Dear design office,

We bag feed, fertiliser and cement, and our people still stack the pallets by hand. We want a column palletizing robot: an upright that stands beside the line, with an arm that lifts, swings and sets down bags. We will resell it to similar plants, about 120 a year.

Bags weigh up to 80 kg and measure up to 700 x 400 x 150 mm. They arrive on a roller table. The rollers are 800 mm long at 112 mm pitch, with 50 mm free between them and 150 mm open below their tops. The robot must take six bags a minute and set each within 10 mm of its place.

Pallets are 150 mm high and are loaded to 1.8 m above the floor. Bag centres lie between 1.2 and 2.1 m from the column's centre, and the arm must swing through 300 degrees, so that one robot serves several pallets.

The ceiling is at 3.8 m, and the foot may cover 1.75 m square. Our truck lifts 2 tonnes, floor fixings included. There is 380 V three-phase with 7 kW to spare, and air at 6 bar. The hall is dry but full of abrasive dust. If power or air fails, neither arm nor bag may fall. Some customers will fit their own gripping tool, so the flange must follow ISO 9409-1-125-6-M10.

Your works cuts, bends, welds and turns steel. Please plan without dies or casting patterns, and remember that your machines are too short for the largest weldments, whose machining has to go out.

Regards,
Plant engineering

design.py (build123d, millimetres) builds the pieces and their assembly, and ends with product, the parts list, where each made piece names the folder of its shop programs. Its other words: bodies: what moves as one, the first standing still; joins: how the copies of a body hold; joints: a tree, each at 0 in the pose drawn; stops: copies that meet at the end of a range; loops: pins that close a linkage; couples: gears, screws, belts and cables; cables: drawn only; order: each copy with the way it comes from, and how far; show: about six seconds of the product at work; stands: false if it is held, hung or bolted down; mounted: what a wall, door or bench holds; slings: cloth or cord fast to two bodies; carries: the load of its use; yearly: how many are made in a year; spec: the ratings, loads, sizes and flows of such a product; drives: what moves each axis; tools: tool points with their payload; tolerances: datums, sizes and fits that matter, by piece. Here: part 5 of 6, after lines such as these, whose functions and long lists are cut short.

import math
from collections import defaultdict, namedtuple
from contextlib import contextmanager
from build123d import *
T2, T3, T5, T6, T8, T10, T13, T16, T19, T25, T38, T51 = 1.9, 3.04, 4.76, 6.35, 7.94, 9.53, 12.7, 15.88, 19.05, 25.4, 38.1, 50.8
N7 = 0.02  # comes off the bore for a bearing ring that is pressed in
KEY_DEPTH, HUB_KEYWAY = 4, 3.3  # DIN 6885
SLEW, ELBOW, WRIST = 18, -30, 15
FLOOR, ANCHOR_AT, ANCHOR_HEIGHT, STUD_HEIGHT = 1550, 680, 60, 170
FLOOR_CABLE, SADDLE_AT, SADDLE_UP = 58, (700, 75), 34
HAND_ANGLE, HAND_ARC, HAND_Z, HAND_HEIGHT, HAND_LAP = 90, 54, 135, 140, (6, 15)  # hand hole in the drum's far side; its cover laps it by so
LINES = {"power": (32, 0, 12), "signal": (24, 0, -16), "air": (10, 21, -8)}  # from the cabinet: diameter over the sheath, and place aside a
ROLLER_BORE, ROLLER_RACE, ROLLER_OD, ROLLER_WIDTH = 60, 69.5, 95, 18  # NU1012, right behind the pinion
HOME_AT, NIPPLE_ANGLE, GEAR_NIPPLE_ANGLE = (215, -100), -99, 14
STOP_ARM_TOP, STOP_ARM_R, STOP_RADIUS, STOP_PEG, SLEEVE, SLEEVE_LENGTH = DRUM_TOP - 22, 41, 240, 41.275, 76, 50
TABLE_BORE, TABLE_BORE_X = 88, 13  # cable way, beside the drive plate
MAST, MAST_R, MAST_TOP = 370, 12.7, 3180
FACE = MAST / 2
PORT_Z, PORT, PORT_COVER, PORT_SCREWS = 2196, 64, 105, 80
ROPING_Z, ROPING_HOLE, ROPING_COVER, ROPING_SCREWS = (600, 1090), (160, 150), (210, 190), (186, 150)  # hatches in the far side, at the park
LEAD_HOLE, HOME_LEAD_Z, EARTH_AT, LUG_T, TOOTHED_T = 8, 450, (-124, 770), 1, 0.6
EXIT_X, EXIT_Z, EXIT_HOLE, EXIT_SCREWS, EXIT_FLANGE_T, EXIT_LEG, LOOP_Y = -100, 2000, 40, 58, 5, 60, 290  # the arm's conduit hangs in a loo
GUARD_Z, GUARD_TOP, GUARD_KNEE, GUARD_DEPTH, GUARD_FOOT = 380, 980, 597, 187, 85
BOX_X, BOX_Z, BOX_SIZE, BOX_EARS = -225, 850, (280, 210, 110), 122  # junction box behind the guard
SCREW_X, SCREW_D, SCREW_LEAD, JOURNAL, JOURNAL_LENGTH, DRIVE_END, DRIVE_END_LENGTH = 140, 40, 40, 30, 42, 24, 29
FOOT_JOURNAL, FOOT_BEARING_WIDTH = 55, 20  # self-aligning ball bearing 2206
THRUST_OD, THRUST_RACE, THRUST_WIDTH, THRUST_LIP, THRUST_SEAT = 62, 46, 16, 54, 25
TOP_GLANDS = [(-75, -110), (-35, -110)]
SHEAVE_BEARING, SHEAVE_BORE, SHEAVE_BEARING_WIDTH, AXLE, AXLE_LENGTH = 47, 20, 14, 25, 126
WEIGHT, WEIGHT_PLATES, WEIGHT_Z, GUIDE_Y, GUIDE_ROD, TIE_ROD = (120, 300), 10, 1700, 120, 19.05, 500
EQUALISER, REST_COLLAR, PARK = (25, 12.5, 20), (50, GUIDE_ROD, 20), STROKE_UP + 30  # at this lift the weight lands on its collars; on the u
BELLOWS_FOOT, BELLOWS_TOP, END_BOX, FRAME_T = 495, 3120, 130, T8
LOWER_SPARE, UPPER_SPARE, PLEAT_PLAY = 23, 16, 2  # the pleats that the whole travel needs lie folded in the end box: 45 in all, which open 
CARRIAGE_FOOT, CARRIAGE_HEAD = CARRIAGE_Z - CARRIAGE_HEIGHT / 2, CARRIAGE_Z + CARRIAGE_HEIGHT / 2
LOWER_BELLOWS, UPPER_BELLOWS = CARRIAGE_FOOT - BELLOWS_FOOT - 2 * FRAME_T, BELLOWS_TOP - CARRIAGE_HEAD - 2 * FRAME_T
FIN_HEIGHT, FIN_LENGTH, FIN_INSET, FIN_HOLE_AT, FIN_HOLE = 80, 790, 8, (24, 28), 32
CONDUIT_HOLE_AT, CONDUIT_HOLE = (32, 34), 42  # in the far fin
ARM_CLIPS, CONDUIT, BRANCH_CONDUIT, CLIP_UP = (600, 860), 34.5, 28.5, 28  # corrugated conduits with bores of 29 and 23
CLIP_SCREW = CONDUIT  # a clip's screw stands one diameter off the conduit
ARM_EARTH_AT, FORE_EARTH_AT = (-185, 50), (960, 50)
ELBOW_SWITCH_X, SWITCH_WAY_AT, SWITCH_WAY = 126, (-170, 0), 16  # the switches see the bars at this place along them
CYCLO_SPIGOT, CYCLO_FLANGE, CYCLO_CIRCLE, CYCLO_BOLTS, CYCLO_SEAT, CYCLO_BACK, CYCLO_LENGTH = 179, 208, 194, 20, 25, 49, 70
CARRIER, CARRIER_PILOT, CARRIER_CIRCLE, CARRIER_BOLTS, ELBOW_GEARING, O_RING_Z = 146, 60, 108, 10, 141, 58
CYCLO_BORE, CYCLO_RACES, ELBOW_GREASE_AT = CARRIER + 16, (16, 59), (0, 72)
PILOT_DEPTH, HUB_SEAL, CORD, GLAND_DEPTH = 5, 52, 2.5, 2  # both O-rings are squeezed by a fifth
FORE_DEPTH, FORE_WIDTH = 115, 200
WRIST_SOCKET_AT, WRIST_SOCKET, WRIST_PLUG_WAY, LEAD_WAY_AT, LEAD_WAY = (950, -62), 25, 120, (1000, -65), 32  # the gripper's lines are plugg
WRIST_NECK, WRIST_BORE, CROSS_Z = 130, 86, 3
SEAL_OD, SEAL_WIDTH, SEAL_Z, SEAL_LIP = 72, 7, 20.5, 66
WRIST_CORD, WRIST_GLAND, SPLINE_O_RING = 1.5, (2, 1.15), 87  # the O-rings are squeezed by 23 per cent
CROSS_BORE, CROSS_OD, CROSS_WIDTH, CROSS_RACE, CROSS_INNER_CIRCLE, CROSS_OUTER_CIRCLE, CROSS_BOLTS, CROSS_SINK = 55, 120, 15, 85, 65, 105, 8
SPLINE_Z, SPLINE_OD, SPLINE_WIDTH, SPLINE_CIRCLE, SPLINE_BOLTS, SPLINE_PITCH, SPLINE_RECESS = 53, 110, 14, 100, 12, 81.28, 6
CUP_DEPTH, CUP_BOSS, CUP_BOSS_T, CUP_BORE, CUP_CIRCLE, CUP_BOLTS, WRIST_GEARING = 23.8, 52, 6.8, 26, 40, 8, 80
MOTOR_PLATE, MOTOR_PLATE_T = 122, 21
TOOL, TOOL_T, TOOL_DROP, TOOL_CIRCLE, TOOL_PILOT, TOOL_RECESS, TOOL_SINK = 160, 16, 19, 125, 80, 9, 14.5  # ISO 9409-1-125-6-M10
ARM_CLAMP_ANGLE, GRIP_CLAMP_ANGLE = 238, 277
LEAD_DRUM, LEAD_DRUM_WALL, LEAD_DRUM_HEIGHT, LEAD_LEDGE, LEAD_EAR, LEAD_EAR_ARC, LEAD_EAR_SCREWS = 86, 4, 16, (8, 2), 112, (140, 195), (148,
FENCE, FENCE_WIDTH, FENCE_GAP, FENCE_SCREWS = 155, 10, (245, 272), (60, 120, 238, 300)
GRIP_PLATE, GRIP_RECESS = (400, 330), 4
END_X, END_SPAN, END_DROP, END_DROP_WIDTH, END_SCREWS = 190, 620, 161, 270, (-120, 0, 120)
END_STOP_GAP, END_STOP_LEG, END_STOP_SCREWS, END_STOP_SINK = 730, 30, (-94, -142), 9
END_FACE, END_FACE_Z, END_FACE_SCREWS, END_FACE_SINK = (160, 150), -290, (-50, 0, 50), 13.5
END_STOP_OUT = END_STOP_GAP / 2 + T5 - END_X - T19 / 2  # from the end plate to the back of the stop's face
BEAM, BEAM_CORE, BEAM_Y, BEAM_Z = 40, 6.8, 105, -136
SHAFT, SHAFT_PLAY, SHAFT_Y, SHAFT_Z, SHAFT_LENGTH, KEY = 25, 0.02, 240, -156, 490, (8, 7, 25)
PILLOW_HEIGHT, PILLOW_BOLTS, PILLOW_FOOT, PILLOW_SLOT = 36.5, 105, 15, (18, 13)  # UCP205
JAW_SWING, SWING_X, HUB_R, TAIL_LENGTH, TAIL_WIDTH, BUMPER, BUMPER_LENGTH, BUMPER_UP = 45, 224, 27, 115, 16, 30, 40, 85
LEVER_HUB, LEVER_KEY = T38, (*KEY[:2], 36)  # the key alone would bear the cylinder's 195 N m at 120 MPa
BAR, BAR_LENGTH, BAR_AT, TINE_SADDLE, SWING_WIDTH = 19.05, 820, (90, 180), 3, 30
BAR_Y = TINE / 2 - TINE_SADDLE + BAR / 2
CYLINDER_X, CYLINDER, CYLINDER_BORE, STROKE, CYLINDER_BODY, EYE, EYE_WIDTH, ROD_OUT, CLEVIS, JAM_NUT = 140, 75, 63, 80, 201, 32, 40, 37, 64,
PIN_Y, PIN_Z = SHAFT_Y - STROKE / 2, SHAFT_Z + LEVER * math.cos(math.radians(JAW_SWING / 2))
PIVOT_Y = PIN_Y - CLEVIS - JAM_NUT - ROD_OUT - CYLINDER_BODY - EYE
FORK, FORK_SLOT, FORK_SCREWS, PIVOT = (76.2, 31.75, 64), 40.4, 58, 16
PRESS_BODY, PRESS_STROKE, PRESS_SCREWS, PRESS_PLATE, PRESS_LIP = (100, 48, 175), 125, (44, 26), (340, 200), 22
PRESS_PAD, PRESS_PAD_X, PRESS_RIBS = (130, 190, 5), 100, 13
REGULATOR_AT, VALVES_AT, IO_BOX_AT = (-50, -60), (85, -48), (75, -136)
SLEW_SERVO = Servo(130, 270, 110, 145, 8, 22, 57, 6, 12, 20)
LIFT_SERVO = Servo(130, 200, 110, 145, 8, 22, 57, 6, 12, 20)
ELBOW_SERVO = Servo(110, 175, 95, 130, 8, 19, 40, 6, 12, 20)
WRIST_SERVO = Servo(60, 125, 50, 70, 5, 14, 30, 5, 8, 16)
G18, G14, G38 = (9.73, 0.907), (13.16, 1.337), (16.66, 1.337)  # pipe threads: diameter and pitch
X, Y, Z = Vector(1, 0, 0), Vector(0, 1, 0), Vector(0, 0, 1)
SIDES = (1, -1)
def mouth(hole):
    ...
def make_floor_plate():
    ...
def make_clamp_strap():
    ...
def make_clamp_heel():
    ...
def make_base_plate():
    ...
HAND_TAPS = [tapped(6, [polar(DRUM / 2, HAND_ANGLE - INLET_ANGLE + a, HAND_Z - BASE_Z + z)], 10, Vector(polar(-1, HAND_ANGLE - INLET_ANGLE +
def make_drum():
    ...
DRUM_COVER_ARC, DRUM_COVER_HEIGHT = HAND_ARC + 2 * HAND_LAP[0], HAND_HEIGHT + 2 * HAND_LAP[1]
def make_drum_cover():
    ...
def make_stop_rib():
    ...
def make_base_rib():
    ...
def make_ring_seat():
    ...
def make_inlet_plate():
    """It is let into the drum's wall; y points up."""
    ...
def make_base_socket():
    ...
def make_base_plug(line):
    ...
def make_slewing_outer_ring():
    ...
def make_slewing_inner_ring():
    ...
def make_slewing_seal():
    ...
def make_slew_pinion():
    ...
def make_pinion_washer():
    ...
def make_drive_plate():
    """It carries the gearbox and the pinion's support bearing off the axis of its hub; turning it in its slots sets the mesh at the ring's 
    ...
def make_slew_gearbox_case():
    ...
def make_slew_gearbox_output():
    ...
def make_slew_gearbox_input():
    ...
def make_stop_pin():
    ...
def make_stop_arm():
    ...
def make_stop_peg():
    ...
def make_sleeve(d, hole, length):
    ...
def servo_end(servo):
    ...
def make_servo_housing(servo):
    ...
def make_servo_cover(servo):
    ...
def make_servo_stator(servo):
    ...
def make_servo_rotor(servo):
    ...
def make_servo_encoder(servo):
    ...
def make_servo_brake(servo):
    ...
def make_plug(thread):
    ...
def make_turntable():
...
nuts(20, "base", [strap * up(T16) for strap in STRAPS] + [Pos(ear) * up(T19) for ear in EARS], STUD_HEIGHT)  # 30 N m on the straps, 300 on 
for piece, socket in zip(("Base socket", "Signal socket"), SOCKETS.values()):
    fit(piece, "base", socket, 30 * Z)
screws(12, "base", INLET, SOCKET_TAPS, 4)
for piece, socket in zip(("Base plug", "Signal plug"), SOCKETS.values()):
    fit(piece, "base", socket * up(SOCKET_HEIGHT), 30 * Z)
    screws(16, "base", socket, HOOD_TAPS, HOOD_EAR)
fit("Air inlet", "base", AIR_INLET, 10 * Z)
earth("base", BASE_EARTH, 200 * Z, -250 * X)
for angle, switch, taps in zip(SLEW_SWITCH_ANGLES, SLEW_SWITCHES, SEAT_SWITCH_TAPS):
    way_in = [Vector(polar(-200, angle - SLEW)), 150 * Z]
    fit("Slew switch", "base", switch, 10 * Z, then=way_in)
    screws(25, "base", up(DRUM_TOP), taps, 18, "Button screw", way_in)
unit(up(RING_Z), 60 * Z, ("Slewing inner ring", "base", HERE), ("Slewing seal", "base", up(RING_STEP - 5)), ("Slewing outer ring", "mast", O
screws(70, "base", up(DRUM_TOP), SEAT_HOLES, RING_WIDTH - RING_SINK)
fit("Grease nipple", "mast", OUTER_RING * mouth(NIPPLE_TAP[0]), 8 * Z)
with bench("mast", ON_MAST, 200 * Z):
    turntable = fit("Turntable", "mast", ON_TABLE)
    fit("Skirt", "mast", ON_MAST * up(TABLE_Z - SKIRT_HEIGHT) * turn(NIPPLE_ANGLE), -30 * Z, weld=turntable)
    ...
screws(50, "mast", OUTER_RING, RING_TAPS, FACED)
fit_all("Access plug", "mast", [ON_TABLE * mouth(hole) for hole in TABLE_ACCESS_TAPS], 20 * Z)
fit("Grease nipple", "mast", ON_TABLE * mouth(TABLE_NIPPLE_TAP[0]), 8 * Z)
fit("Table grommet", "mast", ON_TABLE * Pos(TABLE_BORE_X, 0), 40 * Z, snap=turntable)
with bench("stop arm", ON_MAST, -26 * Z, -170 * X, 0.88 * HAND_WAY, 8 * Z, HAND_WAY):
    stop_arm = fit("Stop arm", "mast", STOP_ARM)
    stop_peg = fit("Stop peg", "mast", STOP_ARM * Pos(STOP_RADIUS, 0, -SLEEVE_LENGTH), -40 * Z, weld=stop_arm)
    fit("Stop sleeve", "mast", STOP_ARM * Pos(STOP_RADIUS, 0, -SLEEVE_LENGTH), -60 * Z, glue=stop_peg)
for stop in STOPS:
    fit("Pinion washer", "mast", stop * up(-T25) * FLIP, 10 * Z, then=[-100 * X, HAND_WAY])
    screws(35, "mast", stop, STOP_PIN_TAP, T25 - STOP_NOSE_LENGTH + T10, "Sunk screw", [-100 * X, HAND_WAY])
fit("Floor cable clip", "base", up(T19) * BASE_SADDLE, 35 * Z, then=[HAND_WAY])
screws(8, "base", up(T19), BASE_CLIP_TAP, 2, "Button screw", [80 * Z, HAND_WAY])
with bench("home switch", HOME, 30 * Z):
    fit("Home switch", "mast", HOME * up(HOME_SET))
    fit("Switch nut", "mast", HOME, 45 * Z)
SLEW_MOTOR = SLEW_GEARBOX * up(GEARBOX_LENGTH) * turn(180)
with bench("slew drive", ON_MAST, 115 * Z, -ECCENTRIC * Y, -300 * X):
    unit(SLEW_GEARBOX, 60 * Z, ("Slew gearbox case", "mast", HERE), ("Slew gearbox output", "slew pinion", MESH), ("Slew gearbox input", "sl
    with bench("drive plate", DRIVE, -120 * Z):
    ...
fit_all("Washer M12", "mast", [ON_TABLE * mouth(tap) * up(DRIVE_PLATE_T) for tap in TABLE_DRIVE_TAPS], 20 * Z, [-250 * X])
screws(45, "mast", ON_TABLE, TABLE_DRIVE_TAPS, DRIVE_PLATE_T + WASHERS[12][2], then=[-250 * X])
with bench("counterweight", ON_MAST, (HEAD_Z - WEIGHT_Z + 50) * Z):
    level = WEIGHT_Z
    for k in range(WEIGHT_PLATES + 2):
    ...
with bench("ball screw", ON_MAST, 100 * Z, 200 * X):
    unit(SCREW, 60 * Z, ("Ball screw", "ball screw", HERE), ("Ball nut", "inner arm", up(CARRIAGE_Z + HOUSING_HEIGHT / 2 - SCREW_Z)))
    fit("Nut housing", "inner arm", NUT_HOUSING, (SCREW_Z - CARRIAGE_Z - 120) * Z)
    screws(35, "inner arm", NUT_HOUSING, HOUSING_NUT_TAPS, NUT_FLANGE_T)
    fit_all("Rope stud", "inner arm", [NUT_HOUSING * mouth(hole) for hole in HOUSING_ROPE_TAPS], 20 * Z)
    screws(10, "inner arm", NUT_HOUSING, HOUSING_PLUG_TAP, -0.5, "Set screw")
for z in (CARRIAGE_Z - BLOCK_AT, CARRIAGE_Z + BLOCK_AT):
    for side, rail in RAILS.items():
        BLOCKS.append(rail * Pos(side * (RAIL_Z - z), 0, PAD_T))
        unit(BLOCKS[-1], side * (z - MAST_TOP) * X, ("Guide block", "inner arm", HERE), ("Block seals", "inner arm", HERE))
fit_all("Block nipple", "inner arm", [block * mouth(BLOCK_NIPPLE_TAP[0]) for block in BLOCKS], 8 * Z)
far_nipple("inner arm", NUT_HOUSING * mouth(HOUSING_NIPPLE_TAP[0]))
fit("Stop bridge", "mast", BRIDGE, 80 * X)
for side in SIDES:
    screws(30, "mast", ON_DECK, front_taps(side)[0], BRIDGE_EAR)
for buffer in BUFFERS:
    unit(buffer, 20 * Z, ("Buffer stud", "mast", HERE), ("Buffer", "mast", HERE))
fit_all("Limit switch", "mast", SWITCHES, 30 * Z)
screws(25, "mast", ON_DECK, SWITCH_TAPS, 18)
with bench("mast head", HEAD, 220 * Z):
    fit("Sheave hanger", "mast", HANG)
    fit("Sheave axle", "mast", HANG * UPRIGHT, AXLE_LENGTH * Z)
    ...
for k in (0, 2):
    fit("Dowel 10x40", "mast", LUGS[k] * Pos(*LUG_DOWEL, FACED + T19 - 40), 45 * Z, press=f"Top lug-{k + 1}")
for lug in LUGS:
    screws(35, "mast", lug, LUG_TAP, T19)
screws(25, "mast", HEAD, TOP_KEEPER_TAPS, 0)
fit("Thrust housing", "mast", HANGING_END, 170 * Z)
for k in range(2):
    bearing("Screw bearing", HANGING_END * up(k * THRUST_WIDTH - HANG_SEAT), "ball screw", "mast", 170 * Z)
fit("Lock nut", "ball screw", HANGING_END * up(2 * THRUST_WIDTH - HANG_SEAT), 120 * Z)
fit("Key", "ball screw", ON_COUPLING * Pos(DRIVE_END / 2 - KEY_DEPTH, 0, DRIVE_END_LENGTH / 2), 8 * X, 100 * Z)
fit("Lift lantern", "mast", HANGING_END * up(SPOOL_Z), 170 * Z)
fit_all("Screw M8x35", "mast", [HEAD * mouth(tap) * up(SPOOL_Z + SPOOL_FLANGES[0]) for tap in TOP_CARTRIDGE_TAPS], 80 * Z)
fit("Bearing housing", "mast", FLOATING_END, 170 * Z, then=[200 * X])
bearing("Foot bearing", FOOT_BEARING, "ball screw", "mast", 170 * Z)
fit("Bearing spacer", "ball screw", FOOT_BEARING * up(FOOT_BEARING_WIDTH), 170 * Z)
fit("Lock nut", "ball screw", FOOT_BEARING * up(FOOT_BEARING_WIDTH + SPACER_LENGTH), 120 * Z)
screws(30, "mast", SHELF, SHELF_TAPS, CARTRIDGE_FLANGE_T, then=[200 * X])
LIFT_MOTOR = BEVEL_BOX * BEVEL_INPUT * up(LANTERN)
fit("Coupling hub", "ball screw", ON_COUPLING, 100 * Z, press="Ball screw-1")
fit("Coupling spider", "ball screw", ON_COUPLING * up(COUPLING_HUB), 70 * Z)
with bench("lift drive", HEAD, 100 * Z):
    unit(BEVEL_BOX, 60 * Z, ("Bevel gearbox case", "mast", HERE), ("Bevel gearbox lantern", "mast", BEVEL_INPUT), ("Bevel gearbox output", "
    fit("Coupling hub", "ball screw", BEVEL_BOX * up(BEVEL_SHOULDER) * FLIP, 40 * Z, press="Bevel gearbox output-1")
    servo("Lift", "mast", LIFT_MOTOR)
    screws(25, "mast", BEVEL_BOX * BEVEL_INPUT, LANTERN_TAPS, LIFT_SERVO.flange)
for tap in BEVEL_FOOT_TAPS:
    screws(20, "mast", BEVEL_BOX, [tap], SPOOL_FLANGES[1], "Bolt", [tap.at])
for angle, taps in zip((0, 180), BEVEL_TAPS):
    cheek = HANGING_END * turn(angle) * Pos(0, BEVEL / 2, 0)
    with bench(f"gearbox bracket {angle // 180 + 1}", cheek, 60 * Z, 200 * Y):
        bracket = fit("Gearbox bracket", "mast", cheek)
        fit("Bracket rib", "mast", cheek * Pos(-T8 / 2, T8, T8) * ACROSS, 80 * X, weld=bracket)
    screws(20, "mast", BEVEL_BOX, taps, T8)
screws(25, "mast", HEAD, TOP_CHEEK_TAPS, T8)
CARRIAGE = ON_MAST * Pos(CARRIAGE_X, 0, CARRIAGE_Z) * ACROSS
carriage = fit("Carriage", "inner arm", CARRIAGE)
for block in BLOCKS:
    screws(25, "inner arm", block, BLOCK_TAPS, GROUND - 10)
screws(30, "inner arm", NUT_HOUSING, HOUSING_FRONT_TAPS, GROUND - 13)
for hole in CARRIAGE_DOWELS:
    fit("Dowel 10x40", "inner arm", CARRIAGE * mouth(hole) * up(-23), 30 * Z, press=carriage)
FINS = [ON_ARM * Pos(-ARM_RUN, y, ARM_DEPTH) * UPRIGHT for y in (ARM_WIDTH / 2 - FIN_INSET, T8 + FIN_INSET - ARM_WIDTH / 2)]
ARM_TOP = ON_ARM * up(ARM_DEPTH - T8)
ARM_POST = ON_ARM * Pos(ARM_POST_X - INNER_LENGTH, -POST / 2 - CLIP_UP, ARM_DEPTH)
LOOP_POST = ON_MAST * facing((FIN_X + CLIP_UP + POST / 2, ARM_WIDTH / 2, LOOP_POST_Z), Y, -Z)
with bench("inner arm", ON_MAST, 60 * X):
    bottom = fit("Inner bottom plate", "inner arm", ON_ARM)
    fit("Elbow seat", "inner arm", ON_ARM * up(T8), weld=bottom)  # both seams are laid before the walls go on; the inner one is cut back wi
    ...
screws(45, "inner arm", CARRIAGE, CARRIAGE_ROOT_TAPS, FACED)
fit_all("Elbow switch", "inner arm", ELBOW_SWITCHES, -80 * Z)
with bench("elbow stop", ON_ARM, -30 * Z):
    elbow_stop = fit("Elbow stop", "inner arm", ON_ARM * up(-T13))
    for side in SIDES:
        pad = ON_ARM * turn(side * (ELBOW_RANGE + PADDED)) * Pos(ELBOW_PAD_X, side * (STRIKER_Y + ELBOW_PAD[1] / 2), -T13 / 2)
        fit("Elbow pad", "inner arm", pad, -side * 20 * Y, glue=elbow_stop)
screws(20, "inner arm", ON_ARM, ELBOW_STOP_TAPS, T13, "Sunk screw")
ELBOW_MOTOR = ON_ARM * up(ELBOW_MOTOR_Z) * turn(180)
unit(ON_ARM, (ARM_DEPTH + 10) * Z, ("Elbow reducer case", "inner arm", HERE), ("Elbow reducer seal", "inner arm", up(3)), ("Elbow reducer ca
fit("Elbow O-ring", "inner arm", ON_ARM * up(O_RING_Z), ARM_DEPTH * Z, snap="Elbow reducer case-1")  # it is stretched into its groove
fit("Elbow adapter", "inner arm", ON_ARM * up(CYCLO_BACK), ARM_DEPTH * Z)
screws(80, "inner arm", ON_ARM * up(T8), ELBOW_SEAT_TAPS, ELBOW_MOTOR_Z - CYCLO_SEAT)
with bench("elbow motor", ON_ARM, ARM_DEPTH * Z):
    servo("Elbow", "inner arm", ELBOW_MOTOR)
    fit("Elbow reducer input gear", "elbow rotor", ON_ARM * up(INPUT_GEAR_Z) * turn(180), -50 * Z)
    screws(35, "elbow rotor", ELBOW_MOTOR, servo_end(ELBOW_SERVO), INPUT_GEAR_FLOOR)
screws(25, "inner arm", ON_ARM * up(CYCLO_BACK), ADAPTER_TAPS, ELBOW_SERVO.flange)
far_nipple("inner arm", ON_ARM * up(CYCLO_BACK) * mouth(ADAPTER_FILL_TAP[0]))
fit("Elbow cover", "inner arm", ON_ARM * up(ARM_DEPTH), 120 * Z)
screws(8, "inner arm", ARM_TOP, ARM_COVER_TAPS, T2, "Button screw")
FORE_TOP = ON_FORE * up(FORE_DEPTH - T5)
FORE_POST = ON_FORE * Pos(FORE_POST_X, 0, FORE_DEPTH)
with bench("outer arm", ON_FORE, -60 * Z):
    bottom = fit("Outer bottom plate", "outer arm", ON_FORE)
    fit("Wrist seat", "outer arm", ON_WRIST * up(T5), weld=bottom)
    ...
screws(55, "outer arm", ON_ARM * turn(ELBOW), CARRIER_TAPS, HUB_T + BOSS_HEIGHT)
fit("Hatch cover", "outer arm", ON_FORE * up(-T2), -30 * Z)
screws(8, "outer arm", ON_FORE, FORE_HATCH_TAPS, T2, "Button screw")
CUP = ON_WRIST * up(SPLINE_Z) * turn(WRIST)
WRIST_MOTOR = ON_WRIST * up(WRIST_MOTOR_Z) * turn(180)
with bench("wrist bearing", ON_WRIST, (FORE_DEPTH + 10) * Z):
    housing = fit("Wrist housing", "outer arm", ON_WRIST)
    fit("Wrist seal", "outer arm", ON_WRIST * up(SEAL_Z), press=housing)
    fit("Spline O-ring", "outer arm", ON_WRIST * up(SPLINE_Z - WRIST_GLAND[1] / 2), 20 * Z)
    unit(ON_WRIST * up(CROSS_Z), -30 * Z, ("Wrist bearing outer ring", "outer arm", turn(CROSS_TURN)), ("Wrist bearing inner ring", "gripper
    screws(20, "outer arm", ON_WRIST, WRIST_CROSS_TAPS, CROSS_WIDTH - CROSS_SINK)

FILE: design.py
screws(25, "outer arm", ON_WRIST * up(T5), WRIST_SEAT_TAPS, WRIST_FLANGE_T)
fit("Tool flange", "gripper", ON_TOOL, -60 * Z)
screws(20, "gripper", ON_WRIST * up(CROSS_Z) * turn(WRIST), CROSS_TAPS, TOOL_SHOULDER - TOOL_SINK)
fit("Circular spline", "outer arm", ON_WRIST * up(SPLINE_Z), FORE_DEPTH * Z)
fit("Flexspline", "gripper", CUP, FORE_DEPTH * Z)
fit("Cup washer", "gripper", CUP * up(CUP_BOSS_T - CUP_DEPTH), FORE_DEPTH * Z)
screws(25, "gripper", ON_TOOL, TOOL_CUP_TAPS, CUP_BOSS_T + T5)
with bench("wrist motor", ON_WRIST, FORE_DEPTH * Z):
    fit("Wrist motor plate", "outer arm", ON_WRIST * up(SPLINE_Z + SPLINE_WIDTH))
    fit("Spline O-ring", "outer arm", ON_WRIST * up(SPLINE_Z + SPLINE_WIDTH + WRIST_GLAND[1] / 2), -20 * Z)
    fit("Motor O-ring", "outer arm", WRIST_MOTOR * up(-WRIST_GLAND[1] / 2), 20 * Z)
    servo("Wrist", "outer arm", WRIST_MOTOR, ("housing", "cover", "stator", "encoder"))
    screws(20, "outer arm", ON_WRIST * up(SPLINE_Z + SPLINE_WIDTH), MOTOR_PLATE_TAPS, WRIST_SERVO.flange)
    fit("Wave generator", "wrist rotor", ON_WRIST * up(SPLINE_Z) * turn(180), -40 * Z)
    screws(16, "wrist rotor", WRIST_MOTOR, servo_end(WRIST_SERVO), GENERATOR_FLOOR)
screws(45, "outer arm", ON_WRIST, WRIST_SPLINE_TAPS, SPLINE_WIDTH + MOTOR_PLATE_T)
fit("Wrist cover", "outer arm", ON_WRIST * up(FORE_DEPTH), 120 * Z)
screws(8, "outer arm", FORE_TOP, FORE_COVER_TAPS, T2, "Button screw")
fit("Lead drum", "outer arm", ON_WRIST, -30 * Z)
screws(12, "outer arm", ON_FORE, FORE_DRUM_TAPS, LEAD_EAR_T, "Button screw")
fit("Lead clamp", "outer arm", ON_WRIST * turn(ARM_CLAMP_ANGLE) * facing((LEAD_DRUM, 0, 0), -Z, Y), 5 * Y, 30 * Z)
screws(8, "outer arm", ON_FORE, FORE_CLAMP_TAP, 2, "Button screw")

# Gripper
HALVES = {"far": ON_TOOL, "near": ON_TOOL * turn(180)}
ENDS = [half * Pos(END_X - T19 / 2, 0, 0) * ACROSS for half in HALVES.values()]
JAW = facing((0, SHAFT_Y, SHAFT_Z), X, (0, math.sin(math.radians(JAW_SWING)), -math.cos(math.radians(JAW_SWING))))
BARREL = facing((CYLINDER_X, PIVOT_Y, PIN_Z), Y, X)
PRESS = ON_TOOL * up(-T13)
BARREL_SWITCHES = [Pos(0, CYLINDER / 2, z) for z in SWITCH_ALONG]
PRESS_SWITCHES = [Pos(PRESS_SLOT_X, -PRESS_BODY[1] / 2, z) * turn(180) for z in PRESS_SWITCH_Z]
CAP_PORT, ROD_PORT = (BARREL * facing(port.at, -port.along, side * Z) for port, side in zip(CYLINDER_PORTS, SIDES))  # their pilot ports face each other
PANEL = ON_TOOL * Pos(0, -GRIP_PLATE[1] / 2, 0) * UPRIGHT
REGULATOR, VALVES, IO_BOX = (PANEL * Pos(*at, T3) for at in (REGULATOR_AT, VALVES_AT, IO_BOX_AT))
with bench("gripper", ON_TOOL, -60 * Z):
    gripper_plate = fit("Gripper plate", "gripper", ON_TOOL)
    fit("Lead fence", "gripper", ON_TOOL)
    screws(25, "gripper", ON_TOOL, FENCE_TAPS, T13)
    fit("Lead clamp", "gripper", ON_TOOL * turn(GRIP_CLAMP_ANGLE) * facing((FENCE, 0, 0), Z, Y), 30 * Z)
    screws(8, "gripper", ON_TOOL, GRIP_CLAMP_TAP, 2, "Button screw")
    for end in ENDS:
        fit("End plate", "gripper", end, -40 * Y)
        screws(30, "gripper", end, END_TOP_TAPS, T13)
        end_stop = end * facing((T16 / 2, 0, T19), -X, Z)
        fit("End stop arm", "gripper", end_stop, 60 * X)
        fit_all("Screw M8x30", "gripper", [end_stop * mouth(hole) * up(T19 - END_STOP_SINK) for hole in END_STOP_TAPS], 45 * Z, [-300 * Z])  # up between the end plates, then outward
        fit("End stop face", "gripper", end * facing((0, END_FACE_Z, T19 + END_STOP_OUT), -Z, -X), 30 * Z)
        screws(16, "gripper", end_stop, END_FACE_TAPS, T5, "Sunk screw")
    unit(PRESS, -60 * Z, ("Press cylinder", "gripper", HERE), ("Press slide", "press", HERE), *[("Press switch", "gripper", switch) for switch in PRESS_SWITCHES])
    screws(20, "gripper", PRESS, PRESS_TAPS, T13 - GRIP_RECESS)
    fit_all("Air fitting G1/8", "gripper", [PRESS * mouth(port) for port in PRESS_PORTS], 10 * Z)
    for name, half in HALVES.items():
        barrel, rod = f"{name} barrel", f"{name} rod"
        cylinder, fork = half * BARREL, half * Pos(CYLINDER_X, PIVOT_Y, -T13)
        with bench(f"{name} cylinder", half, -200 * Z):
            unit(cylinder, 60 * Z, ("Cylinder barrel", barrel, HERE), ("Cylinder rod", rod, HERE), *[("Cylinder switch", barrel, switch) for switch in BARREL_SWITCHES])
            fit("Rod nut", rod, cylinder * up(ROD_SHOULDER), 40 * Z)
            fit("Rod clevis", rod, cylinder * up(ROD_SHOULDER + JAM_NUT), 30 * Z)
            fit("Check valve", barrel, half * CAP_PORT, 10 * Z)
            fit("Air fitting G3/8", barrel, half * ROD_PORT, 10 * Z)
            fit("Cylinder fork", "gripper", fork, 50 * Z)
            fit("Pivot screw", "gripper", fork * facing((FORK_SLOT / 2, 0, -FORK_PIN), -X, Y), 70 * Z)
        screws(30, "gripper", fork, FORK_TAPS, T13)
    for side in SIDES:
        beam = ON_TOOL * Pos(0, side * BEAM_Y, BEAM_Z) * ACROSS
        fit("Beam", "gripper", beam, -60 * Y)
        screws(35, "gripper", beam, BEAM_TAPS, T19)
    with bench("valve panel", PANEL, 60 * Z):
        fit("Valve panel", "gripper", PANEL)
        fit("Panel grommet", "gripper", PANEL * Pos(IO_BOX_AT), 20 * Z)
        fit("Regulator", "gripper", REGULATOR)
        unit(REGULATOR * mouth(GAUGE_TAP[0]), 15 * Z, ("Gauge case", "gripper", HERE), ("Gauge dial", "gripper", HERE))
        unit(VALVES, 60 * Z, ("Valve manifold", "gripper", HERE), *[(part, "gripper", Pos(0, side * 14, 0)) for side in SIDES for part in ("Valve", "Valve knob")])
        unit(IO_BOX, 60 * Z, ("Gripper box", "gripper", HERE), *[("Box gland", "gripper", Pos(x, 0, 0)) for x in IO_GLANDS])
        for at, holes in PANEL_UNITS:
            screws(12, "gripper", PANEL * Pos(*at, T3), unit_taps(holes), T3)
    screws(12, "gripper", ON_TOOL, GRIP_PANEL_TAPS, T3)
    for name, half in HALVES.items():
        jaw, shaft = f"{name} jaw", half * JAW
        with bench(jaw, half, -150 * Z):
            jaw_shaft = fit("Jaw shaft", jaw, shaft)
            fit("Lever key", jaw, shaft * Pos(SHAFT / 2 - KEY_DEPTH, 0, LEVER_X), 10 * X)
            lever = shaft * up(LEVER_X - LEVER_HUB / 2)
            fit("Jaw lever", jaw, lever, 150 * Z, clamp=jaw_shaft)
            fit("Screw M10x50", jaw, lever * mouth(hub_holes(LEVER_HUB)[2][0]), 52 * Z)
            for side in SIDES:
                pillow = half * facing((side * END_X, SHAFT_Y, SHAFT_Z), side * X, side * Y)
                unit(pillow, 80 * Z, ("Pillow block", "gripper", HERE), ("Pillow block insert", jaw, HERE))
                screws(6, jaw, pillow, INSERT_TAP, 6 + (SHAFT - SHAFT_PLAY) / 2 + INSERT_TAP[0].at.Y, "Set screw")
                fit("Key", jaw, shaft * Pos(SHAFT / 2 - KEY_DEPTH, 0, side * SWING_X), 10 * X)
                swing = shaft * up(side * SWING_X - T19 / 2)
                fit("Swing arm", jaw, swing, side * 40 * Z, clamp=jaw_shaft)
                fit("Screw M10x50", jaw, swing * mouth(hub_holes(T19)[2][0]), 52 * Z)
        pin = half * facing((CYLINDER_X - 16, PIN_Y, PIN_Z), -X, Y)
        clevis_pin = fit("Clevis pin", f"{name} rod", pin, 36.5 * Z, 40 * Y, 250 * X)
        fit("Clevis circlip", f"{name} rod", pin * up(-33.15), -8 * Z, snap=clevis_pin)
    for end in ENDS:
        fit_all("Heavy washer", "gripper", [end * mouth(hole) * up(PILLOW_FOOT) for hole in END_PILLOW_TAPS], 20 * Z)
        screws(35, "gripper", end, END_PILLOW_TAPS, PILLOW_FOOT + HEAVY_WASHER[2])
        fit_all("Bumper", "gripper", [end * mouth(hole) for hole in END_BUMPER_TAPS], 40 * Z)
        fit_all("Bumper screw", "gripper", [end * mouth(hole) for hole in END_BUMPER_TAPS], 60 * Z)
    for name, half in HALVES.items():
        jaw, shaft = f"{name} jaw", half * JAW
        for x in BAR_AT:
            fit("Tine bar", jaw, shaft * Pos(x, BAR_Y, 0), -30 * Y)
        for side in SIDES:
            screws(35, jaw, shaft * up(side * SWING_X - T19 / 2), SWING_BAR_TAPS, BAR)
        fit_all("Tine", jaw, [shaft * up(z) for z in TINES_AT], -30 * Y)
        fit_all("Screw M6x25", jaw, [shaft * up(z) * mouth(hole) * up(BAR - TINE_SADDLE) for z in TINES_AT for hole in TINE_TAPS], 27 * Z)
    fit("Centring ring", "gripper", ON_TOOL * up(-GRIP_RECESS), 20 * Z)
    fit("Dowel 10x24", "gripper", ON_TOOL * Pos(TOOL_DOWEL) * up(-12), 20 * Z, press=gripper_plate)
screws(25, "gripper", ON_TOOL, TOOL_TAPS, T13)
with bench("press plate", PRESS, -60 * Z):
    press_plate = fit("Press plate", "press", PRESS * up(PRESS_FACE))
    for side in SIDES:
        fit("Press pad", "press", PRESS * Pos(side * PRESS_PAD_X, 0, PRESS_FACE - T3), -20 * Z, glue=press_plate)
screws(12, "press", PRESS, PRESS_FACE_TAPS, T3, "Button screw")

# Wiring
BOX = ON_MAST * Pos(BOX_X, 0, BOX_Z)
unit(BOX, -300 * X, ("Junction box", "mast", HERE), ("Terminals", "mast", HERE), ("Terminals", "mast", turn(180)))
for side in SIDES:
    screws(10, "mast", ON_DECK, back_taps(side)[1], 3, "Button screw")
SLEW_PLUGS, LIFT_PLUGS = plugs(SLEW_SERVO, "mast", SLEW_MOTOR), plugs(LIFT_SERVO, "mast", LIFT_MOTOR)
ELBOW_PLUGS, WRIST_PLUGS = plugs(ELBOW_SERVO, "inner arm", ELBOW_MOTOR), plugs(WRIST_SERVO, "outer arm", WRIST_MOTOR)
for piece, at in zip(("Power cable gland", "Encoder cable gland"), TOP_GLANDS):
    fit(piece, "mast", ON_MAST * Pos(*at, MAST_TOP), 15 * Z)
EXIT = ON_MAST * facing((EXIT_X, FACE, EXIT_Z), Y, -Z)
fit("Conduit gland", "mast", EXIT, 15 * Z)
screws(12, "mast", ON_DECK, EXIT_TAPS, EXIT_FLANGE_T, "Button screw")
fit("Grommet", "inner arm", FINS[0] * Pos(CONDUIT_HOLE_AT), 20 * Z, snap="Conduit fin-1")
fit("Blind grommet", "inner arm", FINS[1] * Pos(FIN_HOLE_AT), 20 * Z, snap="Inner fin-1")
fit("Lead grommet", "mast", ON_MAST * facing((FACE - T8, HOME_AT[1], HOME_LEAD_Z), X, Z), 20 * Z, snap=near_half)
fit("Switch grommet", "inner arm", ARM_TOP * Pos(SWITCH_WAY_AT), 20 * Z, snap="Inner top plate-1")
WRIST_COUPLER = FORE_TOP * Pos(*WRIST_SOCKET_AT, T5) * turn(WRIST_PLUG_WAY)
fit("Wrist socket", "outer arm", WRIST_COUPLER, 20 * Z)
fit("Wrist plug", "outer arm", WRIST_COUPLER, 20 * Z)
fit("Arm grommet", "outer arm", ON_FORE * Pos(LEAD_WAY_AT), -12 * Z, snap="Outer bottom plate-1")
EARTH = {"mast": ON_MAST * facing((-FACE - TOOTHED_T, *EARTH_AT), -X, Z), "inner arm": ARM_TOP * Pos(*ARM_EARTH_AT, T8 + TOOTHED_T), "outer arm": FORE_TOP * Pos(*FORE_EARTH_AT, T5 + TOOTHED_T) * turn(180)}
for body, lug in EARTH.items():
    earth(body, lug)
for body, place, holes in (("inner arm", LOOP_POST, LOOP_POST_TAP), ("inner arm", ARM_TOP, ARM_CLIP_TAPS), ("inner arm", ARM_POST, ARM_POST_TAP),
                           ("outer arm", FORE_POST, FORE_POST_TAP), ("outer arm", FORE_TOP, FORE_CLIP_TAPS)):
    fit_all("Conduit clip", body, [place * facing(hole.at, -hole.along, X) * Pos(0, -CLIP_SCREW, 0) for hole in holes], 40 * Z)
    screws(8, body, place, holes, 2, "Button screw")

# Bellows and covers
for ledge in (ON_MAST * up(BELLOWS_FOOT), ON_MAST * up(BELLOWS_TOP) * FLIP):
    fit("Bellows ledge", "mast", ledge, 150 * X)
for side in SIDES:
    screws(10, "mast", ON_DECK, front_taps(side)[1], T3, "Button screw")
# Each bellows runs from a ledge to an angle on the carriage; both of its frames face outward
for bellows, foot, foot_body, at_ledge, at_angle, taps in (
        ("Lower bellows", BELLOWS_FOOT, "mast", ON_MAST * up(BELLOWS_FOOT) * FLIP, ON_MAST * up(CARRIAGE_FOOT), CARRIAGE_FOOT_TAPS),
        ("Upper bellows", CARRIAGE_HEAD, "inner arm", ON_MAST * up(BELLOWS_TOP), ON_MAST * up(CARRIAGE_HEAD) * FLIP, CARRIAGE_HEAD_TAPS)):
    with bench(bellows.lower(), ON_MAST, 150 * X):
        pleats = fit(bellows, "mast", ON_MAST * up(foot + FRAME_T))
        for body, end in (("mast", at_ledge), ("inner arm", at_angle)):
            fit("Bellows frame", body, end * up(-FRAME_T), 20 * Z, glue=pleats)
        fit("Bellows angle", "inner arm", at_angle, 20 * Z)
        screws(10, "inner arm", at_angle * up(-FRAME_T), FRAME_FACE_TAPS, T3, "Button screw")
    screws(12, "inner arm", CARRIAGE, taps, T3, "Button screw")
    screws(10, "mast", at_ledge * up(-FRAME_T), FRAME_FACE_TAPS, T3, "Button screw")
    fit("End box", foot_body, ON_MAST * up(foot), 150 * X)
    screws(10, foot_body, ON_MAST * up(foot), FRAME_EDGE_TAPS, T2, "Button screw")
PORT_PLACE = ON_MAST * Pos(0, -FACE, PORT_Z) * UPRIGHT
port_cover = fit("Port cover", "mast", PORT_PLACE, 20 * Z)
screws(10, "mast", ON_DECK, PORT_TAPS, T3, "Button screw")
fit("Port plug", "mast", PORT_PLACE * up(T3), 20 * Z, snap=port_cover)
fit_all("Roping cover", "mast", [ON_MAST * facing((0, FACE, z), Y, X) for z in ROPING_Z], 120 * Z)
screws(10, "mast", ON_DECK, ROPING_TAPS, T3, "Button screw")
fit("Drum cover", "base", turn(HAND_ANGLE) * up(HAND_Z - DRUM_COVER_HEIGHT / 2), 60 * X)
screws(10, "base", ON_DRUM, HAND_TAPS, T3, "Button screw")
fit("Guard", "mast", ON_MAST * Pos(-FACE, 0, GUARD_Z) * turn(180), 220 * X)
for side in SIDES:
    screws(10, "mast", ON_DECK, back_taps(side)[0], T2, "Button screw")

def copies(piece, shape):
    return [place * shape for place in AT[piece]]


if __name__ == "__main__":
    assembly = Compound(children=[
        *copies("Floor plate", make_floor_plate()),  # Floor plate
        *copies("Anchor stud", make_stud(16, ANCHOR_HEIGHT)),  # Anchor stud
        *copies("Base plate", make_base_plate()),  # Base plate
        *copies("Drum", make_drum()),  # Drum
        *copies("Drum cover", make_drum_cover()),  # Drum cover
        *copies("Stop rib", make_stop_rib()),  # Stop rib
        *copies("Slew switch", make_limit_switch()),  # Slew switch
        *copies("Ring seat", make_ring_seat()),  # Ring seat
        *copies("Base rib", make_base_rib()),  # Base rib
        *copies("Inlet plate", make_inlet_plate()),  # Inlet plate
        *copies("Base stud", make_stud(20, STUD_HEIGHT)),  # Base stud
        *copies("Clamp strap", make_clamp_strap()),  # Clamp strap
        *copies("Clamp heel", make_clamp_heel()),  # Clamp heel
        *copies("Base socket", make_base_socket()),  # Base socket
        *copies("Signal socket", make_base_socket()),  # Signal socket
        *copies("Base plug", make_base_plug("power")),  # Base plug
        *copies("Signal plug", make_base_plug("signal")),  # Signal plug
        *copies("Air inlet", make_air_fitting(G38[0], LINES["air"][0])),  # Air inlet
        *copies("Floor cable clip", make_conduit_clip(FLOOR_CABLE, SADDLE_UP)),  # Floor cable clip
        *copies("Slewing inner ring", make_slewing_inner_ring()),  # Slewing inner ring
        *copies("Slewing seal", make_slewing_seal()),  # Slewing seal
        *copies("Slewing outer ring", make_slewing_outer_ring()),  # Slewing outer ring
        *copies("Grease nipple", make_grease_nipple(8)),  # Grease nipple
        *copies("Block nipple", make_grease_nipple(6)),  # Block nipple
        *copies("Nipple extension", make_nipple_extension()),  # Nipple extension
        *copies("Access plug", make_screw_plug(24)),  # Access plug
        *copies("Drain plug", make_screw_plug(10)),  # Drain plug
        *copies("Turntable", make_turntable()),  # Turntable
        *copies("Skirt", make_skirt()),  # Skirt
        *copies("Near mast half", make_near_mast_half()),  # Near mast half
        *copies("Far mast half", make_far_mast_half()),  # Far mast half
        *copies("Trough", make_trough()),  # Trough
        *copies("Cable duct", make_cable_duct()),  # Cable duct
        *copies("Bearing shelf", make_bearing_shelf()),  # Bearing shelf
        *copies("Gusset", make_gusset()),  # Gusset
        *copies("Rail pad", make_rail_pad()),  # Rail pad
        *copies("Top lug", make_top_lug()),  # Top lug
        *copies("Stop pin", make_stop_pin()),  # Stop pin
        *copies("Stop arm", make_stop_arm()),  # Stop arm
        *copies("Stop peg", make_stop_peg()),  # Stop peg
        *copies("Sight cover", make_sight_cover()),  # Sight cover
        *copies("Rail", make_rail()),  # Rail
        *copies("Guide rod", make_guide_rod()),  # Guide rod
        *copies("Rest collar", make_rest_collar()),  # Rest collar
        *copies("Stop sleeve", make_sleeve(SLEEVE, STOP_PEG, SLEEVE_LENGTH)),  # Stop sleeve
        *copies("Home switch", make_home_switch()),  # Home switch
        *copies("Switch nut", make_nut(12, 18, 6)),  # Switch nut
        *copies("Slew gearbox case", make_slew_gearbox_case()),  # Slew gearbox case
        *copies("Slew gearbox output", make_slew_gearbox_output()),  # Slew gearbox output
        *copies("Slew gearbox input", make_slew_gearbox_input()),  # Slew gearbox input
        *copies("Drive plate", make_drive_plate()),  # Drive plate
        *copies("Pinion bearing inner ring", make_plain_ring(ROLLER_RACE, ROLLER_BORE - N7, ROLLER_WIDTH)),  # Pinion bearing inner ring
        *copies("Pinion bearing outer ring", make_plain_ring(ROLLER_OD, ROLLER_RACE + 0.1, ROLLER_WIDTH)),  # Pinion bearing outer ring
        *copies("Slew pinion", make_slew_pinion()),  # Slew pinion
        *copies("Pinion washer", make_pinion_washer()),  # Pinion washer
        *copies("Slew motor housing", make_servo_housing(SLEW_SERVO)),  # Slew motor housing
        *copies("Slew motor cover", make_servo_cover(SLEW_SERVO)),  # Slew motor cover
        *copies("Slew motor stator", make_servo_stator(SLEW_SERVO)),  # Slew motor stator
        *copies("Slew motor encoder", make_servo_encoder(SLEW_SERVO)),  # Slew motor encoder
        *copies("Slew motor brake", make_servo_brake(SLEW_SERVO)),  # Slew motor brake
        *copies("Slew motor rotor", make_servo_rotor(SLEW_SERVO)),  # Slew motor rotor
        *copies("Weight plate", make_weight_plate()),  # Weight plate
        *copies("Guide plate", make_guide_plate()),  # Guide plate
        *copies("Tie rod", make_stud(12, TIE_ROD)),  # Tie rod
        *copies("Equaliser", make_sleeve(*EQUALISER)),  # Equaliser
        *copies("Rope socket", make_rope_socket()),  # Rope socket
        *copies("Ball screw", make_ball_screw()),  # Ball screw
        *copies("Ball nut", make_ball_nut()),  # Ball nut
        *copies("Nut housing", make_nut_housing()),  # Nut housing
        *copies("Rope stud", make_rope_stud()),  # Rope stud
        *copies("Guide block", make_guide_block()),  # Guide block
        *copies("Block seals", make_block_seals()),  # Block seals
        *copies("Stop bridge", make_stop_bridge()),  # Stop bridge
        *copies("Buffer stud", make_buffer_stud()),  # Buffer stud
        *copies("Buffer", make_buffer()),  # Buffer
        *copies("Limit switch", make_limit_switch()),  # Limit switch
        *copies("Sheave hanger", make_sheave_hanger()),  # Sheave hanger
        *copies("Sheave axle", make_sheave_axle()),  # Sheave axle
        *copies("Sheave", make_sheave()),  # Sheave
        *copies("Sheave bearing inner ring", make_plain_ring(28.6, SHEAVE_BORE, SHEAVE_BEARING_WIDTH)),  # Sheave bearing inner ring
        *copies("Sheave bearing outer ring", make_plain_ring(SHEAVE_BEARING, 28.7, SHEAVE_BEARING_WIDTH)),  # Sheave bearing outer ring
        *copies("Sheave circlip", make_circlip(49.5, 41, 1.75)),  # Sheave circlip
        *copies("Axle circlip", make_circlip(24.2, 19, 1.2)),  # Axle circlip
        *copies("Top plate", make_top_plate()),  # Top plate
        *copies("Top knee", make_top_knee()),  # Top knee
        *copies("Bearing housing", make_bearing_housing()),  # Bearing housing
        *copies("Screw bearing inner ring", make_inner_ring(JOURNAL, THRUST_RACE, THRUST_WIDTH, 4.7)),  # Screw bearing inner ring
        *copies("Screw bearing outer ring", make_outer_ring(THRUST_OD, THRUST_RACE, THRUST_WIDTH, 4.7)),  # Screw bearing outer ring
        *copies("Foot bearing inner ring", make_inner_ring(JOURNAL, THRUST_RACE, FOOT_BEARING_WIDTH, 4.7)),  # Foot bearing inner ring
        *copies("Foot bearing outer ring", make_outer_ring(THRUST_OD, THRUST_RACE, FOOT_BEARING_WIDTH, 4.7)),  # Foot bearing outer ring
        *copies("Bearing spacer", make_bearing_spacer()),  # Bearing spacer
        *copies("Lock nut", make_lock_nut()),  # Lock nut
        *copies("Thrust housing", make_thrust_housing()),  # Thrust housing
        *copies("Lift lantern", make_lift_lantern()),  # Lift lantern
        *copies("Coupling hub", make_coupling_hub()),  # Coupling hub
        *copies("Coupling spider", make_coupling_spider()),  # Coupling spider
        *copies("Bevel gearbox case", make_bevel_case()),  # Bevel gearbox case
        *copies("Bevel gearbox lantern", make_bevel_lantern()),  # Bevel gearbox lantern
        *copies("Bevel gearbox output", make_bevel_output()),  # Bevel gearbox output
        *copies("Bevel gearbox input", make_bevel_input()),  # Bevel gearbox input
        *copies("Gearbox bracket", make_gearbox_bracket()),  # Gearbox bracket
        *copies("Bracket rib", make_bracket_rib()),  # Bracket rib
        *copies("Lift motor housing", make_servo_housing(LIFT_SERVO)),  # Lift motor housing
        *copies("Lift motor cover", make_servo_cover(LIFT_SERVO)),  # Lift motor cover
        *copies("Lift motor stator", make_servo_stator(LIFT_SERVO)),  # Lift motor stator
        *copies("Lift motor encoder", make_servo_encoder(LIFT_SERVO)),  # Lift motor encoder
        *copies("Lift motor brake", make_servo_brake(LIFT_SERVO)),  # Lift motor brake
        *copies("Lift motor rotor", make_servo_rotor(LIFT_SERVO)),  # Lift motor rotor
        *copies("Carriage", make_carriage()),  # Carriage
        *copies("Inner bottom plate", make_inner_bottom_plate()),  # Inner bottom plate
        *copies("Elbow seat", make_elbow_seat()),  # Elbow seat
        *copies("Inner web", make_inner_web()),  # Inner web
        *copies("Inner bulkhead", make_inner_bulkhead()),  # Inner bulkhead
        *copies("Inner nose", make_inner_nose()),  # Inner nose
        *copies("Inner top plate", make_inner_top_plate()),  # Inner top plate
        *copies("Root flange", make_root_flange()),  # Root flange
        *copies("Inner fin", make_inner_fin()),  # Inner fin
        *copies("Conduit fin", make_conduit_fin()),  # Conduit fin
        *copies("Inner post", make_inner_post()),  # Inner post
        *copies("Loop post", make_loop_post()),  # Loop post
        *copies("Elbow striker", make_elbow_striker()),  # Elbow striker
        *copies("Elbow stop", make_elbow_stop()),  # Elbow stop
        *copies("Elbow switch", make_home_switch()),  # Elbow switch
        *copies("Elbow reducer case", make_reducer_case()),  # Elbow reducer case
        *copies("Elbow reducer seal", make_plain_ring(CYCLO_BORE + 0.4, CARRIER - 1.8, 7)),  # Elbow reducer seal
        *copies("Elbow reducer carrier", make_reducer_carrier()),  # Elbow reducer carrier
        *copies("Elbow O-ring", make_o_ring(CYCLO_SPIGOT - 2 * CORD, CORD)),  # Elbow O-ring
        *copies("Elbow adapter", make_elbow_adapter()),  # Elbow adapter
        *copies("Elbow motor housing", make_servo_housing(ELBOW_SERVO)),  # Elbow motor housing
        *copies("Elbow motor cover", make_servo_cover(ELBOW_SERVO)),  # Elbow motor cover
        *copies("Elbow motor stator", make_servo_stator(ELBOW_SERVO)),  # Elbow motor stator
        *copies("Elbow motor encoder", make_servo_encoder(ELBOW_SERVO)),  # Elbow motor encoder
        *copies("Elbow motor brake", make_servo_brake(ELBOW_SERVO)),  # Elbow motor brake
        *copies("Elbow motor rotor", make_servo_rotor(ELBOW_SERVO)),  # Elbow motor rotor
        *copies("Elbow reducer input gear", make_reducer_input_gear()),  # Elbow reducer input gear
        *copies("Elbow cover", make_elbow_cover()),  # Elbow cover
        *copies("Outer bottom plate", make_outer_bottom_plate()),  # Outer bottom plate
        *copies("Wrist seat", make_wrist_seat()),  # Wrist seat
        *copies("Outer web", make_outer_web()),  # Outer web
        *copies("Outer bulkhead", make_outer_bulkhead()),  # Outer bulkhead
        *copies("Outer nose", make_outer_nose()),  # Outer nose
        *copies("Outer top plate", make_outer_top_plate()),  # Outer top plate
        *copies("Elbow boss", make_elbow_boss()),  # Elbow boss
        *copies("Outer fin", make_outer_fin()),  # Outer fin
        *copies("Outer post", make_outer_post()),  # Outer post
        *copies("Elbow pad", make_elbow_pad()),  # Elbow pad
        *copies("Elbow hub", make_elbow_hub()),  # Elbow hub
        *copies("Hub O-ring", make_o_ring(HUB_SEAL, CORD)),  # Hub O-ring
        *copies("Hatch cover", make_hatch_cover()),  # Hatch cover
        *copies("Wrist housing", make_wrist_housing()),  # Wrist housing
        *copies("Wrist seal", make_plain_ring(SEAL_OD + 0.3, CROSS_BORE - 1, SEAL_WIDTH)),  # Wrist seal
        *copies("Spline O-ring", make_o_ring(SPLINE_O_RING, WRIST_CORD)),  # Spline O-ring
        *copies("Motor O-ring", make_o_ring(WRIST_SERVO.spigot, WRIST_CORD)),  # Motor O-ring
        *copies("Wrist bearing outer ring", make_cross_outer_ring()),  # Wrist bearing outer ring
        *copies("Wrist bearing inner ring", make_cross_inner_ring()),  # Wrist bearing inner ring
        *copies("Tool flange", make_tool_flange()),  # Tool flange
        *copies("Circular spline", make_circular_spline()),  # Circular spline
        *copies("Flexspline", make_flexspline()),  # Flexspline
        *copies("Cup washer", make_cup_washer()),  # Cup washer
        *copies("Wrist motor plate", make_wrist_motor_plate()),  # Wrist motor plate
        *copies("Wrist motor housing", make_servo_housing(WRIST_SERVO)),  # Wrist motor housing
        *copies("Wrist motor cover", make_servo_cover(WRIST_SERVO)),  # Wrist motor cover
        *copies("Wrist motor stator", make_servo_stator(WRIST_SERVO)),  # Wrist motor stator
        *copies("Wrist motor encoder", make_servo_encoder(WRIST_SERVO)),  # Wrist motor encoder
        *copies("Wrist motor rotor", make_servo_rotor(WRIST_SERVO)),  # Wrist motor rotor
        *copies("Wave generator", make_wave_generator()),  # Wave generator
        *copies("Wrist cover", make_wrist_cover()),  # Wrist cover
        *copies("Gripper plate", make_gripper_plate()),  # Gripper plate
        *copies("Lead fence", make_lead_fence()),  # Lead fence
        *copies("Lead drum", make_lead_drum()),  # Lead drum
        *copies("Wrist socket", make_wrist_socket()),  # Wrist socket
        *copies("Wrist plug", make_wrist_plug()),  # Wrist plug
        *copies("Lead clamp", make_lead_clamp()),  # Lead clamp
        *copies("End plate", make_end_plate()),  # End plate
        *copies("End stop arm", make_end_stop_arm()),  # End stop arm
        *copies("End stop face", make_end_stop_face()),  # End stop face
        *copies("Press cylinder", make_press_cylinder()),  # Press cylinder
        *copies("Press slide", make_press_slide()),  # Press slide
        *copies("Press switch", make_cylinder_switch()),  # Press switch
        *copies("Air fitting G1/8", make_flow_control()),  # Air fitting G1/8
        *copies("Cylinder barrel", make_cylinder_barrel()),  # Cylinder barrel
        *copies("Cylinder switch", make_cylinder_switch()),  # Cylinder switch
        *copies("Cylinder rod", make_cylinder_rod()),  # Cylinder rod
        *copies("Rod nut", make_nut(16, 24, JAM_NUT)),  # Rod nut
        *copies("Rod clevis", make_rod_clevis()),  # Rod clevis
        *copies("Check valve", make_check_valve()),  # Check valve
        *copies("Air fitting G3/8", make_jaw_flow_control()),  # Air fitting G3/8
        *copies("Cylinder fork", make_cylinder_fork()),  # Cylinder fork
        *copies("Pivot screw", make_shoulder_screw(PIVOT, PIVOT_SHOULDER)),  # Pivot screw
        *copies("Beam", make_beam()),  # Beam
        *copies("Valve panel", make_valve_panel()),  # Valve panel
        *copies("Panel grommet", make_panel_grommet()),  # Panel grommet
        *copies("Regulator", make_regulator()),  # Regulator
        *copies("Gauge case", make_gauge_case()),  # Gauge case
        *copies("Gauge dial", make_gauge_dial()),  # Gauge dial
        *copies("Valve manifold", make_valve_manifold()),  # Valve manifold
        *copies("Valve", make_valve()),  # Valve
        *copies("Valve knob", make_valve_knob()),  # Valve knob
        *copies("Gripper box", make_io_box()),  # Gripper box
        *copies("Box gland", make_io_gland()),  # Box gland
        *copies("Jaw shaft", make_jaw_shaft()),  # Jaw shaft
        *copies("Key", make_key(*KEY)),  # Key
        *copies("Lever key", make_key(*LEVER_KEY)),  # Lever key
        *copies("Jaw lever", make_jaw_lever()),  # Jaw lever
        *copies("Pillow block", make_pillow_block()),  # Pillow block
        *copies("Pillow block insert", make_pillow_insert()),  # Pillow block insert
        *copies("Swing arm", make_swing_arm()),  # Swing arm
        *copies("Tine bar", make_tine_bar()),  # Tine bar
        *copies("Tine", make_tine()),  # Tine
        *copies("Clevis pin", make_clevis_pin()),  # Clevis pin
        *copies("Clevis circlip", make_circlip(19.6, 15.2, 1)),  # Clevis circlip
        *copies("Heavy washer", make_plain_ring(*HEAVY_WASHER)),  # Heavy washer
        *copies("Bumper", make_sleeve(BUMPER, 11.6, BUMPER_LENGTH)),  # Bumper
        *copies("Bumper screw", make_shoulder_screw(12, BUMPER_LENGTH)),  # Bumper screw
        *copies("Centring ring", make_centring_ring()),  # Centring ring
        *copies("Press plate", make_press_plate()),  # Press plate
        *copies("Press pad", make_press_pad()),  # Press pad
        *copies("Junction box", make_junction_box()),  # Junction box
        *copies("Terminals", make_terminals()),  # Terminals

        *copies("Plug M20", make_plug(20)),  # Plug M20
        *copies("Plug M16", make_plug(16)),  # Plug M16
        *copies("Plug M12", make_plug(12)),  # Plug M12
        *copies("Power cable gland", make_gland(20, 14)),  # Power cable gland
        *copies("Encoder cable gland", make_gland(20, 8)),  # Encoder cable gland
        *copies("Conduit gland", make_conduit_gland()),  # Conduit gland
        *copies("Table grommet", make_grommet(TABLE_BORE, T25, TABLE_BORE - 7)),  # Table grommet
        *copies("Grommet", make_grommet(CONDUIT_HOLE, T8, CONDUIT + 2)),  # Grommet
        *copies("Blind grommet", make_grommet(FIN_HOLE, T8, FIN_HOLE - 6, blind=True)),  # Blind grommet
        *copies("Lead grommet", make_grommet(LEAD_HOLE, T8, 5.4)),  # Lead grommet
        *copies("Switch grommet", make_grommet(SWITCH_WAY, T8, SWITCH_WAY - 5)),  # Switch grommet
        *copies("Arm grommet", make_grommet(LEAD_WAY, T5, LEAD_WAY - 5)),  # Arm grommet
        *copies("Earth lug", make_earth_lug()),  # Earth lug
        *copies("Toothed washer", make_toothed_washer()),  # Toothed washer
        *copies("Conduit clip", make_conduit_clip(CONDUIT, CLIP_UP)),  # Conduit clip
        *copies("Bellows ledge", make_bellows_ledge()),  # Bellows ledge
        *copies("Lower bellows", make_bellows(LOWER_BELLOWS, LOWER_SPARE)),  # Lower bellows
        *copies("Bellows frame", make_bellows_frame()),  # Bellows frame
        *copies("Bellows angle", make_bellows_angle()),  # Bellows angle
        *copies("End box", make_end_box()),  # End box
        *copies("Upper bellows", make_bellows(UPPER_BELLOWS, UPPER_SPARE)),  # Upper bellows
        *copies("Port cover", make_port_cover()),  # Port cover
        *copies("Roping cover", make_roping_cover()),  # Roping cover
        *copies("Port plug", make_port_plug()),  # Port plug
        *copies("Guard", make_guard()),  # Guard
        *copies("Button screw M4x10", make_button_screw(4, 10)),  # Button screw M4x10
        *copies("Button screw M4x25", make_button_screw(4, 25)),  # Button screw M4x25
        *copies("Button screw M5x8", make_button_screw(5, 8)),  # Button screw M5x8
        *copies("Button screw M5x12", make_button_screw(5, 12)),  # Button screw M5x12
        *copies("Button screw M6x10", make_button_screw(6, 10)),  # Button screw M6x10
        *copies("Button screw M6x12", make_button_screw(6, 12)),  # Button screw M6x12
        *copies("Button screw M6x16", make_button_screw(6, 16)),  # Button screw M6x16
        *copies("Dowel 10x24", make_dowel(10, 24)),  # Dowel 10x24
        *copies("Dowel 10x40", make_dowel(10, 40)),  # Dowel 10x40
        *copies("Nut M12", make_nut(12, *NUTS[12])),  # Nut M12
        *copies("Nut M16", make_nut(16, *NUTS[16])),  # Nut M16
        *copies("Nut M20", make_nut(20, *NUTS[20])),  # Nut M20
        *copies("Screw M4x12", make_cap_screw(4, 12)),  # Screw M4x12
        *copies("Screw M4x25", make_cap_screw(4, 25)),  # Screw M4x25
        *copies("Screw M5x12", make_cap_screw(5, 12)),  # Screw M5x12
        *copies("Screw M5x16", make_cap_screw(5, 16)),  # Screw M5x16
        *copies("Screw M5x20", make_cap_screw(5, 20)),  # Screw M5x20
        *copies("Screw M5x25", make_cap_screw(5, 25)),  # Screw M5x25
        *copies("Screw M5x45", make_cap_screw(5, 45)),  # Screw M5x45
        *copies("Screw M6x20", make_cap_screw(6, 20)),  # Screw M6x20
        *copies("Screw M6x25", make_cap_screw(6, 25)),  # Screw M6x25
        *copies("Screw M6x35", make_cap_screw(6, 35)),  # Screw M6x35
        *copies("Screw M8x25", make_cap_screw(8, 25)),  # Screw M8x25
        *copies("Screw M8x30", make_cap_screw(8, 30)),  # Screw M8x30
        *copies("Screw M8x35", make_cap_screw(8, 35)),  # Screw M8x35
        *copies("Screw M8x40", make_cap_screw(8, 40)),  # Screw M8x40
        *copies("Screw M8x80", make_cap_screw(8, 80)),  # Screw M8x80
        *copies("Screw M10x20", make_cap_screw(10, 20)),  # Screw M10x20
        *copies("Screw M10x25", make_cap_screw(10, 25)),  # Screw M10x25
        *copies("Screw M10x35", make_cap_screw(10, 35)),  # Screw M10x35
        *copies("Screw M10x50", make_cap_screw(10, 50)),  # Screw M10x50
        *copies("Screw M12x30", make_cap_screw(12, 30)),  # Screw M12x30
        *copies("Screw M12x35", make_cap_screw(12, 35)),  # Screw M12x35
        *copies("Screw M12x45", make_cap_screw(12, 45)),  # Screw M12x45
        *copies("Screw M12x55", make_cap_screw(12, 55)),  # Screw M12x55
        *copies("Screw M16x50", make_cap_screw(16, 50)),  # Screw M16x50
        *copies("Screw M16x70", make_cap_screw(16, 70)),  # Screw M16x70
        *copies("Set screw M6x6", make_set_screw(6, 6)),  # Set screw M6x6
        *copies("Set screw M8x12", make_set_screw(8, 12)),  # Set screw M8x12
        *copies("Set screw M10x10", make_set_screw(10, 10)),  # Set screw M10x10
        *copies("Sunk screw M6x16", make_sunk_screw(6, 16)),  # Sunk screw M6x16
        *copies("Sunk screw M8x20", make_sunk_screw(8, 20)),  # Sunk screw M8x20
        *copies("Sunk screw M10x35", make_sunk_screw(10, 35)),  # Sunk screw M10x35
        *copies("Sunk screw M12x35", make_sunk_screw(12, 35)),  # Sunk screw M12x35
        *copies("Bolt M8x20", make_bolt(8, 20, 13, 5.3)),  # Bolt M8x20
        *copies("Washer M12", make_plain_ring(*WASHERS[12])),  # Washer M12
        *copies("Washer M16", make_plain_ring(*WASHERS[16])),  # Washer M16
        *copies("Washer M20", make_plain_ring(*WASHERS[20])),  # Washer M20
    ])
